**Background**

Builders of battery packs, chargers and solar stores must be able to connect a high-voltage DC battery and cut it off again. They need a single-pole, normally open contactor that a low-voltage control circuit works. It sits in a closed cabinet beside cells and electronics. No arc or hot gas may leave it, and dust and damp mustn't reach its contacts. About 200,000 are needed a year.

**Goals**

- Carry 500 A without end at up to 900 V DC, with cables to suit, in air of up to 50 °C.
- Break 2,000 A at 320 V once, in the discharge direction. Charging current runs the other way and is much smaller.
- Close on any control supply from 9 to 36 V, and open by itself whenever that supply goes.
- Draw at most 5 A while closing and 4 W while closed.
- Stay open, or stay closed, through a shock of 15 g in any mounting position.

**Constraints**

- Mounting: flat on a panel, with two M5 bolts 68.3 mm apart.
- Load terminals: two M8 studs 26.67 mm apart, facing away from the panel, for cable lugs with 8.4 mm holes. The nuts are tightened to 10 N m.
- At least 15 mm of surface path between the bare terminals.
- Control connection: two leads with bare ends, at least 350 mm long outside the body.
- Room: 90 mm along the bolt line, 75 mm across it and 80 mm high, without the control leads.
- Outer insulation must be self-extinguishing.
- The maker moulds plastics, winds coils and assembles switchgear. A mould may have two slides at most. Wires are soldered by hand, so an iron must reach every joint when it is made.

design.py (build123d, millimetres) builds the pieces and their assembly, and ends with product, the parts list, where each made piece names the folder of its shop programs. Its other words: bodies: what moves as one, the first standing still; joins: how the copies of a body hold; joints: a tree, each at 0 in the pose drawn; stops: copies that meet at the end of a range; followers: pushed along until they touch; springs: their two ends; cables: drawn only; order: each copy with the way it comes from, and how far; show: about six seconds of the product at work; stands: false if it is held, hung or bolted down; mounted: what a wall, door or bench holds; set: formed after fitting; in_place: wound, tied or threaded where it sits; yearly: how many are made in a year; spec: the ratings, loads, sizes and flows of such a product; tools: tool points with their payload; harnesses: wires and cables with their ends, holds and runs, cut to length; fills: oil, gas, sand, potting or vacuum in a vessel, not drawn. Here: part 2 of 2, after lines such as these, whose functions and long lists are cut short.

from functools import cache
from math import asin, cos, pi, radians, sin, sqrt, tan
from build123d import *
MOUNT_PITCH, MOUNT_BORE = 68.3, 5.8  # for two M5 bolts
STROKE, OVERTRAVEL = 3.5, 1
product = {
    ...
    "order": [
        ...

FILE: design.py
        {"group": "drive", "steps": [
            {"put": ["Shaft-1"]},
            {"put": ["@bridge"], "from": [0, 0, -1], "travel": 45},
            {"put": ["Contact spring-1"], "from": [0, 0, -1], "travel": 35},
            {"put": ["Seat washer-1"], "from": [0, 0, -1], "travel": 25},
            {"put": ["Clip-1"], "from": [0, -1, 0], "travel": 20},
            {"put": ["Chamber floor-1"], "from": [0, 0, -1], "travel": 35},
            {"put": ["Pole plate-1"], "from": [0, 0, -1], "travel": 30},
            {"put": ["Return spring-1"], "from": [0, 0, -1], "travel": 25},
            {"put": ["Plunger-1"], "from": [0, 0, -1], "travel": 20}]},
        {"group": "sleeve", "steps": [
            {"put": ["Flux sleeve-1"]},
            {"put": ["Plunger bearing-1"], "from": [0, 0, 1], "travel": 15}]},
        {"group": "header", "steps": [
            {"put": ["Arc chamber-1"]},
            {"put": ["Terminal stud-1", "Terminal stud-2", "Fill tube-1"], "from": [0, 0, 1], "travel": 20},
            {"put": ["Blowout magnet-1", "Blowout magnet-2"], "from": [0, 0, 1], "travel": 45},
            {"put": ["Chamber O-ring-1"], "from": [0, 0, -1], "travel": 5}]},
        {"group": "capsule", "steps": [
            {"put": ["Bobbin-1"]},
            {"put": ["Coil pin-1", "Coil pin-2"], "from": [0, 0, 1], "travel": 10},  # they stand in the bobbin's mould
            {"put": ["@sleeve"], "from": [0, 0, -1], "travel": 15},
            {"put": ["Coil-1"], "in_place": "wound"},
            {"put": ["Coil tape-1"], "in_place": "wound"},
            {"put": ["@drive"], "from": [0, 0, 1], "travel": 45},
            {"put": ["@header"], "from": [0, 0, 1], "travel": 30},  # then the coil leads are lap-soldered to the pins, lead-free, and the flux is washed off
            # With the plunger held on its plate, the shaft is turned until the contacts touch, and two turns more
            {"put": ["Buffer-1"], "from": [0, 0, -1], "travel": 5},
            {"put": ["Iron cup-1"], "from": [0, 0, -1], "travel": 50}]},  # over the stack, which stands on its studs
        {"group": "economizer", "steps": [{"put": ["Economizer board-1"]}]},  # it gets its control leads on the bench
        {"put": ["Housing-1"]},
        {"put": ["Mounting bush-1", "Mounting bush-2"], "from": [0, 0, -1], "travel": 15},
        {"put": ["@capsule"], "from": [0, 0, 1], "travel": 55},  # a fixture lines up studs and coil leads, and holds the stack down until the seal has cured
        {"put": ["Epoxy seal-1"], "in_place": "poured"},  # once a Hall probe has checked the magnets' direction; then the gas is filled in and the tube is pinched
        {"put": ["Top cap-1"], "from": [0, 0, 1], "travel": 35},  # the coil leads, still straight, pass through its front window
        {"put": ["Top potting-1"], "in_place": "poured"},
        {"put": ["@economizer"], "from": [0, -1, 0], "travel": 15},  # onto the tips of the coil leads, which are soldered from the front
        {"put": ["Cover-1"], "from": [0, -1, 0], "travel": 20},  # with each lead laid in its slot
        {"put": ["Cover screw-1", "Cover screw-2"], "from": [0, -1, 0], "travel": 15},
        {"put": ["Twist tie-1"], "in_place": "tied"},
    ],
    "show": [{"move": {"stroke": STROKE}, "seconds": 1.5}, {"move": {"stroke": 0}, "seconds": 1.5},
             {"move": {"stroke": STROKE}, "seconds": 1.5}, {"move": {"stroke": 0}, "seconds": 1.5}],
    "stands": False,  # bolted down, in any position
    "mounted": ["Housing-1", "Mounting bush-1", "Mounting bush-2"],
    "spec": {
        "volts": 900, "amps": 500, "ka": 2, "watts_lost": 60, "grams": 430,  # 2 kA is one break at 320 V; the coil takes 9 to 36 V
        "mates": [["Terminal stud-1", "stud M8"], ["Terminal stud-2", "stud M8"], ["Housing-1", f"holes {MOUNT_PITCH}"]],  # two holes, for M5
        "swap": {"pull": [0, 0, 1], "grip": "Housing-1", "live": False, "tools": True},
        "loads": [{"in": "Iron cup-1", "bar": 2}, {"on": "Terminal stud-1", "newtons": 100, "way": [0, -1, 0]}],  # each stud also takes 10 N m
        # The drive is a solenoid, which holds with 90 N and pulls with 43 N at 9 V as the contacts meet
        "work": [{"drive": "stroke", "by": "motor", "out": "overtravel", "travel": OVERTRAVEL, "newtons": 35, "rated": 90}],
    },
}
